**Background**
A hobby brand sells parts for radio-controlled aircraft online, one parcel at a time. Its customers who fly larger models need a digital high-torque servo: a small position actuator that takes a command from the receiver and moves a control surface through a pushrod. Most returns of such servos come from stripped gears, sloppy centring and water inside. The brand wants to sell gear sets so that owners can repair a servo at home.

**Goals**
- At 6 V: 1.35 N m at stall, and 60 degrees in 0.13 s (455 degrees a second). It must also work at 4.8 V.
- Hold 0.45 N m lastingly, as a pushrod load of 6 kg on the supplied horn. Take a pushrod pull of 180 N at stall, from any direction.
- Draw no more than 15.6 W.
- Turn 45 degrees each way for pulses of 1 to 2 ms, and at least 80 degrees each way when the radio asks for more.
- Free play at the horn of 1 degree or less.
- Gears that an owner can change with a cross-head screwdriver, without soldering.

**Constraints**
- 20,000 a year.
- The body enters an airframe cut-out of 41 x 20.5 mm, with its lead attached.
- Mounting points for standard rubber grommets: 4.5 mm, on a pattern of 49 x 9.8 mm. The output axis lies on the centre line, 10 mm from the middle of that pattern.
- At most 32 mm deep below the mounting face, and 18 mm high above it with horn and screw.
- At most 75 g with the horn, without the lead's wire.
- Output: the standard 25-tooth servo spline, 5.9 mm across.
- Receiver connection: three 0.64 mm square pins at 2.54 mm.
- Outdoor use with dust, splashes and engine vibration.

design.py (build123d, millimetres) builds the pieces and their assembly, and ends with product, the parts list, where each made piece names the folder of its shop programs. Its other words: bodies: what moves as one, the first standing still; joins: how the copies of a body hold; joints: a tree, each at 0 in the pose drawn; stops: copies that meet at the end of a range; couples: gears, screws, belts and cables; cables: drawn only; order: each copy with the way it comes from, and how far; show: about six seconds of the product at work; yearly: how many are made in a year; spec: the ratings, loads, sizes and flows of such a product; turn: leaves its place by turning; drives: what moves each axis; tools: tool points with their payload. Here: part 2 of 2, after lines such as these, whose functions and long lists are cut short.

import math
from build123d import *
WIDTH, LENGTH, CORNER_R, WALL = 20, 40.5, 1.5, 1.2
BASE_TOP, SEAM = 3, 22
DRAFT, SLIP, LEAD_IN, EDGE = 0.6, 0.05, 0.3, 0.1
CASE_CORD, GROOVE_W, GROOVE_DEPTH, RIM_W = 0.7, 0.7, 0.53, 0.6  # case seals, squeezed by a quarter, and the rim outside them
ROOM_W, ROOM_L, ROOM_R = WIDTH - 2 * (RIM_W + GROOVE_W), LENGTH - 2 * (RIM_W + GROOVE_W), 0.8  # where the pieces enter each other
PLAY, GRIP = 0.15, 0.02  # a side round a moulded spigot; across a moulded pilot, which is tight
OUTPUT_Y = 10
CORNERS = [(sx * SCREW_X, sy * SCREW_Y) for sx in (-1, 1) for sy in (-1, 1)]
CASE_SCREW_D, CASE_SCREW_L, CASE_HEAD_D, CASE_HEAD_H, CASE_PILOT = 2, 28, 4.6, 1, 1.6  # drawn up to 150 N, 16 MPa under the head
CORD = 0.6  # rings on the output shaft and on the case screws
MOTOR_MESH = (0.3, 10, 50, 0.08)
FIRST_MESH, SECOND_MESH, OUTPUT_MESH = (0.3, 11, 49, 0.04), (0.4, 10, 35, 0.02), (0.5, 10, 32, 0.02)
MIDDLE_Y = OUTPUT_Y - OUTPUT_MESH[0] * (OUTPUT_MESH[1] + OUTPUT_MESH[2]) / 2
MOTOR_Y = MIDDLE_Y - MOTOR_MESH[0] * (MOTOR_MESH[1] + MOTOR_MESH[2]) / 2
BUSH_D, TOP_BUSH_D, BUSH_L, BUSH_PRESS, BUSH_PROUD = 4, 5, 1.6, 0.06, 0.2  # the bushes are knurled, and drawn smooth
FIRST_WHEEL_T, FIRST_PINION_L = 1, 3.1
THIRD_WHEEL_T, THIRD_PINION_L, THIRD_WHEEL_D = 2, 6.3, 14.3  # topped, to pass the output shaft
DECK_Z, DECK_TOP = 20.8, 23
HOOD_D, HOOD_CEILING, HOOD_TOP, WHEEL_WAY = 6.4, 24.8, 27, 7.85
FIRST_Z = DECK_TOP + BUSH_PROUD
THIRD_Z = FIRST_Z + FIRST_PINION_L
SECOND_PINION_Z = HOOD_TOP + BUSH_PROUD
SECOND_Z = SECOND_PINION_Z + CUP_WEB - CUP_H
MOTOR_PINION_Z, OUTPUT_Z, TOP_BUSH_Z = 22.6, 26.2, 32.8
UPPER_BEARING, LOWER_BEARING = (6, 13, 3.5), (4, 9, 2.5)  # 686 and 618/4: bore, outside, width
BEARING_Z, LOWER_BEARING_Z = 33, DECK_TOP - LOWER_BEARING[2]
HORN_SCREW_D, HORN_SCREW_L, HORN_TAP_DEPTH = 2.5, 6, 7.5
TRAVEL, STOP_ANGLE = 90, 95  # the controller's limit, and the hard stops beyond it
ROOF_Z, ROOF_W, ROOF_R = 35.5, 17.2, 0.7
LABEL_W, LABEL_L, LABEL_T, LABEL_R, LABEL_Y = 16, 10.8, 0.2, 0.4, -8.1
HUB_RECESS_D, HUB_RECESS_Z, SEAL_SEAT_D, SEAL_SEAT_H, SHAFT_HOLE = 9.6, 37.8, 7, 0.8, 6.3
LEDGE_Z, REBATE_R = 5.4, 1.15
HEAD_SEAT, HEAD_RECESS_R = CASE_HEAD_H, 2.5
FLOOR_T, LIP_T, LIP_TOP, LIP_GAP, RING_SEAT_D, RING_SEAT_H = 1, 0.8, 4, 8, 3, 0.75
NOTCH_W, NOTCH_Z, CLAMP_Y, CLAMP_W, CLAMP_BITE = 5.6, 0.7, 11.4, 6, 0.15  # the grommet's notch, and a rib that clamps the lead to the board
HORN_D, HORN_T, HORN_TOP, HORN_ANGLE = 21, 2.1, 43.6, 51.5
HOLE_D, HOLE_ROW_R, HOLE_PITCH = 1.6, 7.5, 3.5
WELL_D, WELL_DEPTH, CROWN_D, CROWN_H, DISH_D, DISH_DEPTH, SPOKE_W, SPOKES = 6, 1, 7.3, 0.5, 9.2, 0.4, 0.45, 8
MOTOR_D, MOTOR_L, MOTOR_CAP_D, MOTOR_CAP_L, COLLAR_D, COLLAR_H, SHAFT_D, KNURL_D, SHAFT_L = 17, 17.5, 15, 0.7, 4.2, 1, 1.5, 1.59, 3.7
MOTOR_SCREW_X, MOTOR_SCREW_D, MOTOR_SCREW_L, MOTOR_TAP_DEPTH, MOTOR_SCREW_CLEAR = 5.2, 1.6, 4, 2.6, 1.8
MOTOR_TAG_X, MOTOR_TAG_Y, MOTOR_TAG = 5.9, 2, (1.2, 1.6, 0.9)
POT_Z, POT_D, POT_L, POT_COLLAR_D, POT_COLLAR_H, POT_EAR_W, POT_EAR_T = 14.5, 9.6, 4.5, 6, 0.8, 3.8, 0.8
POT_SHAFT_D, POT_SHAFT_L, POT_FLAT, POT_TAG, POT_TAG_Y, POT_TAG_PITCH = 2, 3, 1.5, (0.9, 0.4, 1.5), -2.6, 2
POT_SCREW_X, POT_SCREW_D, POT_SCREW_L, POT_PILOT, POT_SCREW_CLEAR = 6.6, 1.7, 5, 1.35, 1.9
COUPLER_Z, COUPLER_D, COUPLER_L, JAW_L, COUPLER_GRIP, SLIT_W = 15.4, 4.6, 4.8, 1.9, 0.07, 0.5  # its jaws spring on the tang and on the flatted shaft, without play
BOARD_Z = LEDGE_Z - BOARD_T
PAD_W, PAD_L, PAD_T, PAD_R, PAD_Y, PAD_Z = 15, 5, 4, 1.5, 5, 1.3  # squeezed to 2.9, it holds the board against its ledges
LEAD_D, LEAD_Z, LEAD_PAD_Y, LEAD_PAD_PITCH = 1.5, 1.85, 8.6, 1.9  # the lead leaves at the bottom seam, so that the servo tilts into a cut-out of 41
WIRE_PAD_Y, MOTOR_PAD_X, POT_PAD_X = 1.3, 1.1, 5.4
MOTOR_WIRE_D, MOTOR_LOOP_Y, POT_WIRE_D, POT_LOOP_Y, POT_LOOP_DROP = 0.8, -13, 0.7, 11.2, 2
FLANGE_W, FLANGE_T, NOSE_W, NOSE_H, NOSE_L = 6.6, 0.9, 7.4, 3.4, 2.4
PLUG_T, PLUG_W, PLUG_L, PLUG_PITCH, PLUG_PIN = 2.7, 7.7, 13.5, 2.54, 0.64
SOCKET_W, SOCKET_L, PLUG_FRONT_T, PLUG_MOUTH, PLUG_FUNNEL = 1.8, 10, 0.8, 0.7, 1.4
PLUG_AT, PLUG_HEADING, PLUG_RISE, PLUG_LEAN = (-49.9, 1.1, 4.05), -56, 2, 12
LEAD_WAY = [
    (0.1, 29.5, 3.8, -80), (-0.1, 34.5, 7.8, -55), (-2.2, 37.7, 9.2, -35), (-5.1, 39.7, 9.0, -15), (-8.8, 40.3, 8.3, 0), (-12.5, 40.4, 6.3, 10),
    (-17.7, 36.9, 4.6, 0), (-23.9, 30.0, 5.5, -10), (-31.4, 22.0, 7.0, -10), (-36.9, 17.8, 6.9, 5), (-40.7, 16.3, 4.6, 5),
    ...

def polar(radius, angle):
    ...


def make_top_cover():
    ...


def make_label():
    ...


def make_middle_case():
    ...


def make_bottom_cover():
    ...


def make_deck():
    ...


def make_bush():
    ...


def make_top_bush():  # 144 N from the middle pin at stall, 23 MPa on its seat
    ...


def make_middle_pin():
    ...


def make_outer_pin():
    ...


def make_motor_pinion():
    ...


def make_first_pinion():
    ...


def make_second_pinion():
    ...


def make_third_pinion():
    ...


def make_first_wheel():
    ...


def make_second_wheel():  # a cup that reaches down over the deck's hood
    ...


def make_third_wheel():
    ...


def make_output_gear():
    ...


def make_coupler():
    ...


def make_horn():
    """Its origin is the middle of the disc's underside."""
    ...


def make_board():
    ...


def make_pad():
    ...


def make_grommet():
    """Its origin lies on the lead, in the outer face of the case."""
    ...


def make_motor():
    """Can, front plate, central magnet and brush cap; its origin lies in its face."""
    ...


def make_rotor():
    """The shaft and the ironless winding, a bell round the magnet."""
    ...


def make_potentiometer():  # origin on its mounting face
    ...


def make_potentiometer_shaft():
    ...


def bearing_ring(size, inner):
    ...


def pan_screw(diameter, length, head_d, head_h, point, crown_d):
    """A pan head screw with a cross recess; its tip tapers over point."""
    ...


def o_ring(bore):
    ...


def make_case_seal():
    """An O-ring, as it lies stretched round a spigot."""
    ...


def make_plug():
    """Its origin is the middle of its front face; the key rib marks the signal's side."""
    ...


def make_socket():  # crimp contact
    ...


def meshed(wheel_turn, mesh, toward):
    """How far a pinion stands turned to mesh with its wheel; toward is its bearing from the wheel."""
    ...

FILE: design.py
def lead_core(side, finish):
    """One core of the flat lead from the board to the plug: side is -1 for white, 0 for red and 1 for black."""
    ends = [(PLUG_PLACE * Pos(0, y, -side * z)).position for y, z in ((PLUG_L + 4, LEAD_D), (PLUG_L, PLUG_PITCH - 0.1), (PLUG_FRONT_T + SOCKET_L, PLUG_PITCH))]
    into_plug = (ends[2] - ends[1]).normalized()
    outlet = Vector(0, LENGTH / 2 + NOSE_L + 1, LEAD_Z)
    middle = [outlet, *(Vector(row[:3]) for row in LEAD_WAY), (PLUG_PLACE * Pos(0, PLUG_L + 4, 0)).position]
    points = [outlet + Vector(side * LEAD_D, 0, 0)]
    for before, here, after, row in zip(middle, middle[1:], middle[2:], LEAD_WAY):
        along = (after - before).normalized()
        left = Vector(0, 0, 1).cross(along).normalized()
        points.append(here + (left.cross(along) * math.cos(math.radians(row[3])) + left * math.sin(math.radians(row[3]))) * side * LEAD_D)
    points.append(ends[0])
    under_board = BOARD_Z - (LEAD_D - CLAMP_BITE) / 2
    way = [(at, (0, 1, 0)) for at in ((side * LEAD_PAD_PITCH, LEAD_PAD_Y, under_board), (side * LEAD_D, CLAMP_Y, under_board),
                                      (side * LEAD_D, ROOM_L / 2 - PLAY - LIP_T - FLANGE_T, LEAD_Z), points[0])]
    way += [(here, ((here - before).normalized() + (after - here).normalized()).normalized()) for before, here, after in zip(points, points[1:], points[2:])]
    way += [(ends[1], into_plug), (ends[2], into_plug)]
    return wire(LEAD_D, finish, way)


def wire(diameter, finish, way):
    return {"d": diameter, "finish": finish, "through": [["case", list(at), list(direction)] for at, direction in way]}


def motor_wire(side, finish):
    """From a tag of the motor to the board, with a loop under the motor that lets the board be soldered outside the case."""
    tag_x, pad_x, z = side * MOTOR_TAG_X, side * MOTOR_PAD_X, DECK_Z - MOTOR_L - MOTOR_CAP_L - MOTOR_TAG[2] + MOTOR_WIRE_D / 4
    return wire(MOTOR_WIRE_D, finish, [
        ((tag_x, MOTOR_Y + MOTOR_TAG_Y - MOTOR_TAG[1] / 2, z), (0, -1, 0)), ((tag_x, MOTOR_LOOP_Y, z), (0, -1, 0)),
        (((tag_x + pad_x) / 2, MOTOR_LOOP_Y - (MOTOR_TAG_X - MOTOR_PAD_X) / 2, z), (-side, 0, 0)), ((pad_x, MOTOR_LOOP_Y, z), (0, 1, 0)),
        ((pad_x, WIRE_PAD_Y - 3, z), (0, 1, 0)), ((pad_x, WIRE_PAD_Y, BOARD_Z), (0, 0.3, 1))])


def sensor_wire(k, finish):
    """From a tag of the potentiometer to the board, with a loop that lets the board be soldered outside the case."""
    x, top = k * POT_TAG_PITCH, POT_Z - POT_L - POT_WIRE_D / 2 - SLIP
    pad_x, low = x + POT_PAD_X, top - POT_LOOP_DROP
    return wire(POT_WIRE_D, finish, [
        ((x, OUTPUT_Y + POT_TAG_Y + POT_TAG[1] / 2, top), (0, 1, 0)), ((x, POT_LOOP_Y, top), (0, 1, 0)),
        (((x + pad_x) / 2, POT_LOOP_Y + math.hypot(POT_PAD_X, POT_LOOP_DROP) / 2, (top + low) / 2), (POT_PAD_X, 0, -POT_LOOP_DROP)), ((pad_x, POT_LOOP_Y, low), (0, -1, 0)),
        ((pad_x, WIRE_PAD_Y + 3, low), (0, -1, 0)), ((pad_x, WIRE_PAD_Y, LEDGE_Z), (0, -0.5, -1))])


THIRD_TURN = meshed(0, OUTPUT_MESH, -90)
SECOND_TURN = meshed(THIRD_TURN, SECOND_MESH, -90)
FIRST_TURN = meshed(SECOND_TURN, FIRST_MESH, 90)
MOTOR_TURN = meshed(FIRST_TURN, MOTOR_MESH, -90)
PLUG_PLACE = Pos(*PLUG_AT) * Rot(0, 0, PLUG_HEADING) * Rot(PLUG_RISE, 0, 0) * Rot(0, PLUG_LEAN, 0)
FLIPPED = Rot(180, 0, 0)
PUSHROD_AT = list((Pos(0, OUTPUT_Y, HORN_TOP) * Rot(0, 0, HORN_ANGLE) * Pos(HOLE_ROW_R, 0, 0)).position)

if __name__ == "__main__":
    deck_bush, top_bush, case_seal, socket = make_bush(), make_top_bush(), make_case_seal(), make_socket()
    case_screw, screw_ring = pan_screw(CASE_SCREW_D, CASE_SCREW_L, CASE_HEAD_D, CASE_HEAD_H, 0.3, 3.9), o_ring(CASE_SCREW_D)
    motor_screw, pot_screw = pan_screw(MOTOR_SCREW_D, MOTOR_SCREW_L, 3.2, 1.3, 0.2, 2), pan_screw(POT_SCREW_D, POT_SCREW_L, 3.2, 1.4, 1.35, 2.2)
    assembly = Compound(children=[
        Location() * make_middle_case(),  # Middle case-1
        Location() * make_top_cover(),  # Top cover-1
        Location() * make_bottom_cover(),  # Bottom cover-1
        Location() * make_deck(),  # Deck-1
        Pos(0, LABEL_Y, ROOF_Z - LABEL_T) * make_label(),  # Label-1
        *[Pos(0, y, z - BUSH_L) * deck_bush for y, z in ((MIDDLE_Y, FIRST_Z), (MOTOR_Y, SECOND_PINION_Z))],  # Bush
        *[Pos(0, y, TOP_BUSH_Z) * top_bush for y in (MIDDLE_Y, MOTOR_Y)],  # Top bush
        Pos(0, MIDDLE_Y, FIRST_Z - BUSH_L) * make_middle_pin(),  # Middle pin-1
        Pos(0, MOTOR_Y, SECOND_PINION_Z - BUSH_L) * make_outer_pin(),  # Outer pin-1
        Pos(0, MOTOR_Y, DECK_Z) * make_motor(),  # Motor-1
        Pos(0, MOTOR_Y, DECK_Z) * make_rotor(),  # Rotor-1
        *[Pos(side * MOTOR_SCREW_X, MOTOR_Y, DECK_TOP) * motor_screw for side in (-1, 1)],  # Motor screw
        Pos(0, MOTOR_Y, MOTOR_PINION_Z) * Rot(0, 0, MOTOR_TURN) * make_motor_pinion(),  # Motor pinion-1
        Pos(0, MIDDLE_Y, FIRST_Z) * Rot(0, 0, FIRST_TURN) * make_first_wheel(),  # First wheel-1
        Pos(0, MIDDLE_Y, FIRST_Z) * Rot(0, 0, FIRST_TURN) * make_first_pinion(),  # First pinion-1
        Pos(0, MOTOR_Y, SECOND_Z) * Rot(0, 0, SECOND_TURN) * make_second_wheel(),  # Second wheel-1
        Pos(0, MOTOR_Y, SECOND_PINION_Z) * Rot(0, 0, SECOND_TURN) * make_second_pinion(),  # Second pinion-1
        Pos(0, MIDDLE_Y, THIRD_Z + THIRD_PINION_L) * Rot(0, 0, THIRD_TURN) * FLIPPED * make_third_wheel(),  # Third wheel-1
        Pos(0, MIDDLE_Y, THIRD_Z + THIRD_PINION_L) * Rot(0, 0, THIRD_TURN) * FLIPPED * make_third_pinion(),  # Third pinion-1
        Pos(0, OUTPUT_Y, OUTPUT_Z) * make_output_gear(),  # Output gear-1
        Pos(0, OUTPUT_Y, LOWER_BEARING_Z) * bearing_ring(LOWER_BEARING, inner=True),  # Lower bearing inner-1
        Pos(0, OUTPUT_Y, LOWER_BEARING_Z) * bearing_ring(LOWER_BEARING, inner=False),  # Lower bearing outer-1
        Pos(0, OUTPUT_Y, BEARING_Z) * bearing_ring(UPPER_BEARING, inner=True),  # Upper bearing inner-1
        Pos(0, OUTPUT_Y, BEARING_Z) * bearing_ring(UPPER_BEARING, inner=False),  # Upper bearing outer-1
        Pos(0, OUTPUT_Y, BEARING_Z + UPPER_BEARING[2] + SEAL_SEAT_H - CORD / 2) * o_ring(UPPER_BEARING[0]),  # Shaft seal-1
        Pos(0, OUTPUT_Y, HORN_TOP - HORN_T) * Rot(0, 0, HORN_ANGLE) * make_horn(),  # Horn-1
        Pos(0, OUTPUT_Y, HORN_TOP - WELL_DEPTH) * Rot(0, 0, 20) * pan_screw(HORN_SCREW_D, HORN_SCREW_L, 5, 2.1, 0.3, 3),  # Horn screw-1
        Pos(0, OUTPUT_Y, COUPLER_Z) * make_coupler(),  # Coupler-1
        Pos(0, OUTPUT_Y, POT_Z) * make_potentiometer(),  # Potentiometer-1
        Pos(0, OUTPUT_Y, POT_Z) * make_potentiometer_shaft(),  # Potentiometer shaft-1
        *[Pos(side * POT_SCREW_X, OUTPUT_Y, POT_Z - POT_EAR_T) * FLIPPED * pot_screw for side in (-1, 1)],  # Potentiometer screw
        Pos(0, 0, BOARD_Z) * make_board(),  # Board-1
        Pos(0, PAD_Y, PAD_Z) * make_pad(),  # Pad-1
        Pos(0, LENGTH / 2, LEAD_Z) * make_grommet(),  # Grommet-1
        *[Pos(0, 0, z) * case_seal for z in (SEAM - GROOVE_DEPTH / 2, BASE_TOP + GROOVE_DEPTH / 2)],  # Case seal
        *[Pos(x, y, HEAD_SEAT + RING_SEAT_H / 2) * screw_ring for x, y in CORNERS],  # Screw ring
        *[Pos(x, y, HEAD_SEAT) * FLIPPED * case_screw for x, y in CORNERS],  # Case screw
        PLUG_PLACE * make_plug(),  # Plug-1
        *[PLUG_PLACE * Pos(0, PLUG_FRONT_T, k * PLUG_PITCH) * socket for k in (-1, 0, 1)],  # Socket
    ])

UP, DOWN = [0, 0, 1], [0, 0, -1]
MOTOR = "coreless DC motor 17 x 18, 6 V, 2.3 ohm, 19000 rpm, 8 mNm at stall, knurled shaft"
POTENTIOMETER = "rotary potentiometer 5 kohm, conductive plastic, 220 degrees"
PLUG = "servo plug, Futaba J, 3 crimp sockets at 2.54, 3 A"
CASE_PLASTIC = {"material": "PA6-GF30", "finish": "#3c3d42 plastic"}
# The steel pinions are cased all over; their bores have play for the quench, and are not honed after it
PINION_STEEL = {"material": "case-hardening steel 16MnCr5", "finish": "steel"}
PIN_STEEL = {"material": "bearing steel 100Cr6", "finish": "steel"}
BRASS = {"material": "brass C360", "finish": "brass"}


def copies(name, count):
    return [f"{name}-{k + 1}" for k in range(count)]


def put(names, way, travel):
    return {"put": names if isinstance(names, list) else [names], "from": way, "travel": travel}


def hinge(name, y, z, **more):
    return {"name": name, "type": "hinge", "on": "case", "moves": name, "at": [0, y, z], "axis": UP, **more}


def bearing(name, size, grams):
    return {"bought": f"ball bearing {name} {size[0]}x{size[1]}x{size[2]}", "material": "bearing steel 100Cr6", "finish": "steel", "grams": grams}


product = {
    "name": "Digital high-torque RC servo",
    "yearly": 20000,
    "pieces": {
        "Top cover": {"folder": "top_cover", **CASE_PLASTIC},
        "Middle case": {"folder": "middle_case", "material": "aluminium 6063-T6", "finish": "#9c8674 anodised aluminium"},
        "Bottom cover": {"folder": "bottom_cover", **CASE_PLASTIC},
        "Deck": {"folder": "deck", **CASE_PLASTIC},
        "Label": {"folder": "label", "material": "PET", "finish": "#c9b27c plastic"},
        "Horn": {"folder": "horn", **CASE_PLASTIC},
        "Coupler": {"folder": "coupler", "material": "acetal (POM)", "finish": "white plastic"},
        "Bush": {"folder": "bush", **BRASS},
        "Top bush": {"folder": "top_bush", **BRASS},
        "Middle pin": {"folder": "middle_pin", **PIN_STEEL},
        "Outer pin": {"folder": "outer_pin", **PIN_STEEL},
        "Motor pinion": {"folder": "motor_pinion", **BRASS},
        "First wheel": {"folder": "first_wheel", **BRASS},
        "First pinion": {"folder": "first_pinion", "material": "phosphor bronze", "finish": "bronze"},
        "Second wheel": {"folder": "second_wheel", **BRASS},
        "Second pinion": {"folder": "second_pinion", **PINION_STEEL},
        "Third wheel": {"folder": "third_wheel", "material": "alloy steel 42CrMo4", "finish": "steel"},
        "Third pinion": {"folder": "third_pinion", **PINION_STEEL},
        "Output gear": {"folder": "output_gear", "material": "alloy steel 42CrMo4", "finish": "steel"},
        "Board": {"folder": "board", "material": "FR4", "finish": "green plastic"},
        "Pad": {"folder": "pad", "material": "foam", "finish": "dark grey foam"},
        "Grommet": {"folder": "grommet", "material": "rubber NBR", "finish": "black rubber"},
        "Motor": {"bought": MOTOR, "finish": "steel", "grams": 19, "threads": [
            {"male": False, "d": MOTOR_SCREW_D, "pitch": 0.35, "from": [side * MOTOR_SCREW_X, 0, 0], "to": [side * MOTOR_SCREW_X, 0, -MOTOR_TAP_DEPTH]} for side in (-1, 1)]},
        "Rotor": {"bought": MOTOR, "finish": "steel", "grams": 2},
        "Potentiometer": {"bought": POTENTIOMETER, "finish": "black plastic", "grams": 1.2},
        "Potentiometer shaft": {"bought": POTENTIOMETER, "finish": "steel", "grams": 0.2},
        "Upper bearing inner": bearing("686 open", UPPER_BEARING, 0.25),
        "Upper bearing outer": bearing("686 open", UPPER_BEARING, 1.65),
        "Lower bearing inner": bearing("618/4 open", LOWER_BEARING, 0.1),
        "Lower bearing outer": bearing("618/4 open", LOWER_BEARING, 0.55),
        # Horn and motor screws have a patch of thread lock, which their names leave out
        "Horn screw": {"bought": f"ISO7045 M{HORN_SCREW_D}x{HORN_SCREW_L}", "finish": "blackened steel"},
        "Motor screw": {"bought": f"ISO7045 M{MOTOR_SCREW_D}x{MOTOR_SCREW_L}"},
        "Potentiometer screw": {"bought": f"TAPPING {POT_SCREW_D}x{POT_SCREW_L}"},
        "Case screw": {"bought": f"thread-forming low pan head screw {CASE_SCREW_D}x{CASE_SCREW_L}, head {CASE_HEAD_D}, cross recess", "material": "bolt steel 23MnB4", "finish": "blackened steel",
                       "threads": [{"male": True, "d": CASE_SCREW_D, "pitch": -0.6, "from": [0, 0, 10 - CASE_SCREW_L], "to": [0, 0, -CASE_SCREW_L]}]},
        "Shaft seal": {"bought": f"ORING {UPPER_BEARING[0]}x{CORD}"},
        "Screw ring": {"bought": f"ORING {CASE_SCREW_D}x{CORD}"},
        "Case seal": {"bought": f"NBR O-ring 34 x {CASE_CORD}", "material": "rubber NBR", "finish": "black rubber"},
        "Plug": {"bought": PLUG, "material": "PA6", "finish": "#46474c plastic", "grams": 0.25},
        "Socket": {"bought": PLUG, "material": "phosphor bronze", "finish": "brass", "grams": 0.08},
    },
    "bodies": {
        "case": ["Middle case-1"],
        "output": ["Output gear-1", "Lower bearing inner-1", "Upper bearing inner-1", "Horn-1", "Horn screw-1", "Coupler-1", "Potentiometer shaft-1"],
        "third gear": ["Third wheel-1", "Third pinion-1"],
        "second gear": ["Second wheel-1", "Second pinion-1"],
        "first gear": ["First wheel-1", "First pinion-1"],
        "rotor": ["Rotor-1", "Motor pinion-1"],
    },
    "joins": [
        *[[f"{stage} pinion-1", f"{stage} wheel-1", "press"] for stage in ("First", "Second", "Third")],
        *[[name, "Deck-1", "press"] for name in copies("Bush", 2)],
        *[[name, "Top cover-1", "press"] for name in copies("Top bush", 2)],
        ["Motor pinion-1", "Rotor-1", "press"],
        ["Horn-1", "Output gear-1", "press"],
        ["Lower bearing outer-1", "Deck-1", "press"],
        ["Upper bearing outer-1", "Top cover-1", "press"],
        # label and pad are self-adhesive
        ["Label-1", "Top cover-1", "glue"],
        ["Pad-1", "Bottom cover-1", "glue"],
    ],
    "joints": [
        # the controller brakes short of the hard stops; pulses of 1 to 2 ms command the middle half
        hinge("output", OUTPUT_Y, OUTPUT_Z, range=[-TRAVEL, TRAVEL]),
        hinge("third gear", MIDDLE_Y, THIRD_Z),
        hinge("second gear", MOTOR_Y, SECOND_PINION_Z),
        hinge("first gear", MIDDLE_Y, FIRST_Z),
        hinge("rotor", MOTOR_Y, DECK_Z),
    ],
    "stops": [{"joint": "output", "at": side * STOP_ANGLE, "between": ["Output gear-1", "Deck-1"]} for side in (-1, 1)],
    "couples": [{"follows": follower, "drive": driver, "ratio": -mesh[2] / mesh[1], "between": pair} for follower, driver, mesh, pair in (
        ("third gear", "output", OUTPUT_MESH, ["Third pinion-1", "Output gear-1"]),
        ("second gear", "third gear", SECOND_MESH, ["Second pinion-1", "Third wheel-1"]),
        ("first gear", "second gear", FIRST_MESH, ["First pinion-1", "Second wheel-1"]),
        ("rotor", "first gear", MOTOR_MESH, ["Motor pinion-1", "First wheel-1"]))],
    # Pins, bores, all four meshes and both bearings run in synthetic (PAO) gear grease with PTFE; whether the train then passes 75% is to be tested.
    # Behind lead and bridge the motor stalls at 7.5 mNm: x 249.5 x 75% gives 1.4 Nm, a third of it for good; 19000 rpm give 457 degrees a second without drag, so 455 still needs a faster winding.
    "drives": [{"joint": "output", "by": ["Motor-1", "Rotor-1"], "rated": 0.45, "peak": 1.35, "speed": 455, "brake": False}],
    "tools": [{"on": "Horn-1", "at": PUSHROD_AT, "payload_kg": 6}],
    # Supply: 4.8 to 6 V from the receiver on the red and black cores, 2.6 A at most; the servo stops when it goes.
    # Logic: 3.3 V, 5 mA, from the board's regulator, for the controller and the potentiometer.
    # Command: the white core, through a series resistor to the controller.
    # Motor: two wires from the board's interlocked H-bridge, which drives, coasts or brakes; it brakes before it reverses and limits the draw to 15.6 W, so 2.6 A is its peak.
    # Potentiometer: three wires, the wiper to the controller's converter. All wires are soldered.
    "cables": [
        lead_core(-1, "white plastic"), lead_core(0, "#d8424c plastic"), lead_core(1, "black plastic"),
        motor_wire(-1, "red plastic"), motor_wire(1, "black plastic"),
        sensor_wire(-1, "red plastic"), sensor_wire(0, "yellow plastic"), sensor_wire(1, "black plastic"),
    ],
    "order": [
        put("Middle case-1", UP, 30),
        {"group": "drive", "steps": [
            {"put": ["Deck-1"]},
            put(copies("Bush", 2), UP, 8),
            put(["Lower bearing outer-1", "Lower bearing inner-1"], UP, 8),
            {"group": "motor", "steps": [{"put": ["Motor-1", "Rotor-1"]}, put("Motor pinion-1", UP, 5)]},
            put("@motor", DOWN, 12),
            put(copies("Motor screw", 2), UP, 12),
            # the coupler goes on at the bench, and is turned to the middle of the track, where its slot lies across the case
            {"group": "sensor", "steps": [{"put": ["Potentiometer-1", "Potentiometer shaft-1"]}, put("Coupler-1", UP, 4)]},
            put("@sensor", DOWN, 8),
            put(copies("Potentiometer screw", 2), DOWN, 10),
        ]},
        put("@drive", UP, 25),
        put("Case seal-1", UP, 15),
        {"group": "first gear", "steps": [{"put": ["First wheel-1"]}, put("First pinion-1", UP, 4)]},
        # the first gear is tipped in under the hood; each gear gets its grease as it goes in
        {"put": ["@first gear"], "turn": {"at": [0, MIDDLE_Y - WHEEL_WAY, FIRST_Z + FIRST_WHEEL_T], "axis": [1, 0, 0], "angle": 14}, "path": [[0, 2.4, 0.6], [0, 0, 10]]},
        put(["Middle pin-1", "Outer pin-1"], UP, 15),
        {"group": "second gear", "steps": [{"put": ["Second wheel-1"]}, put("Second pinion-1", UP, 6)]},
        put("@second gear", UP, 12),
        put("Output gear-1", UP, 18),
        {"group": "third gear", "steps": [{"put": ["Third wheel-1"]}, put("Third pinion-1", DOWN, 4)]},
        put("@third gear", UP, 18),
        {"group": "top", "steps": [{"put": ["Top cover-1"]}, put(copies("Top bush", 2), DOWN, 15), put("Shaft seal-1", DOWN, 18), put(["Upper bearing outer-1", "Upper bearing inner-1"], DOWN, 18)]},
        # the shaft seal is greased before it passes over the spline
        put("@top", UP, 22),
        # the lead, with its grommet on it, and the five wires are soldered to the board while this lies outside the case
        put("Board-1", DOWN, 8),
        {"group": "bottom", "steps": [{"put": ["Bottom cover-1"]}, put(["Pad-1", "Grommet-1"], UP, 6), put("Case seal-2", UP, 6), put(copies("Screw ring", 4), DOWN, 4)]},
        put("@bottom", DOWN, 8),
        put(copies("Case screw", 4), DOWN, 32),
        put("Label-1", UP, 10),
        put("Horn-1", UP, 8),
        put("Horn screw-1", UP, 10),
        put(["Plug-1", *copies("Socket", 3)], UP, 15),
    ],
    "show": [
        {"move": {"output": 45}, "seconds": 1},
        {"move": {"output": -45}, "seconds": 1.2},
        {"move": {"output": 85}, "seconds": 1.3},
        {"move": {"output": -85}, "seconds": 1.5},
        {"move": {"output": 0}, "seconds": 1},
    ],
    # power and loads at stall; the pushrod pulls square to the horn's radius
    "spec": {"grams": 69, "volts": 6, "watts": 15.6, "loads": [
        {"joint": "output", "newton_metres": 1.35},
        {"on": "Horn-1", "newtons": 180, "way": [*polar(1, math.radians(HORN_ANGLE + 90)), 0], "at": PUSHROD_AT}]},
}
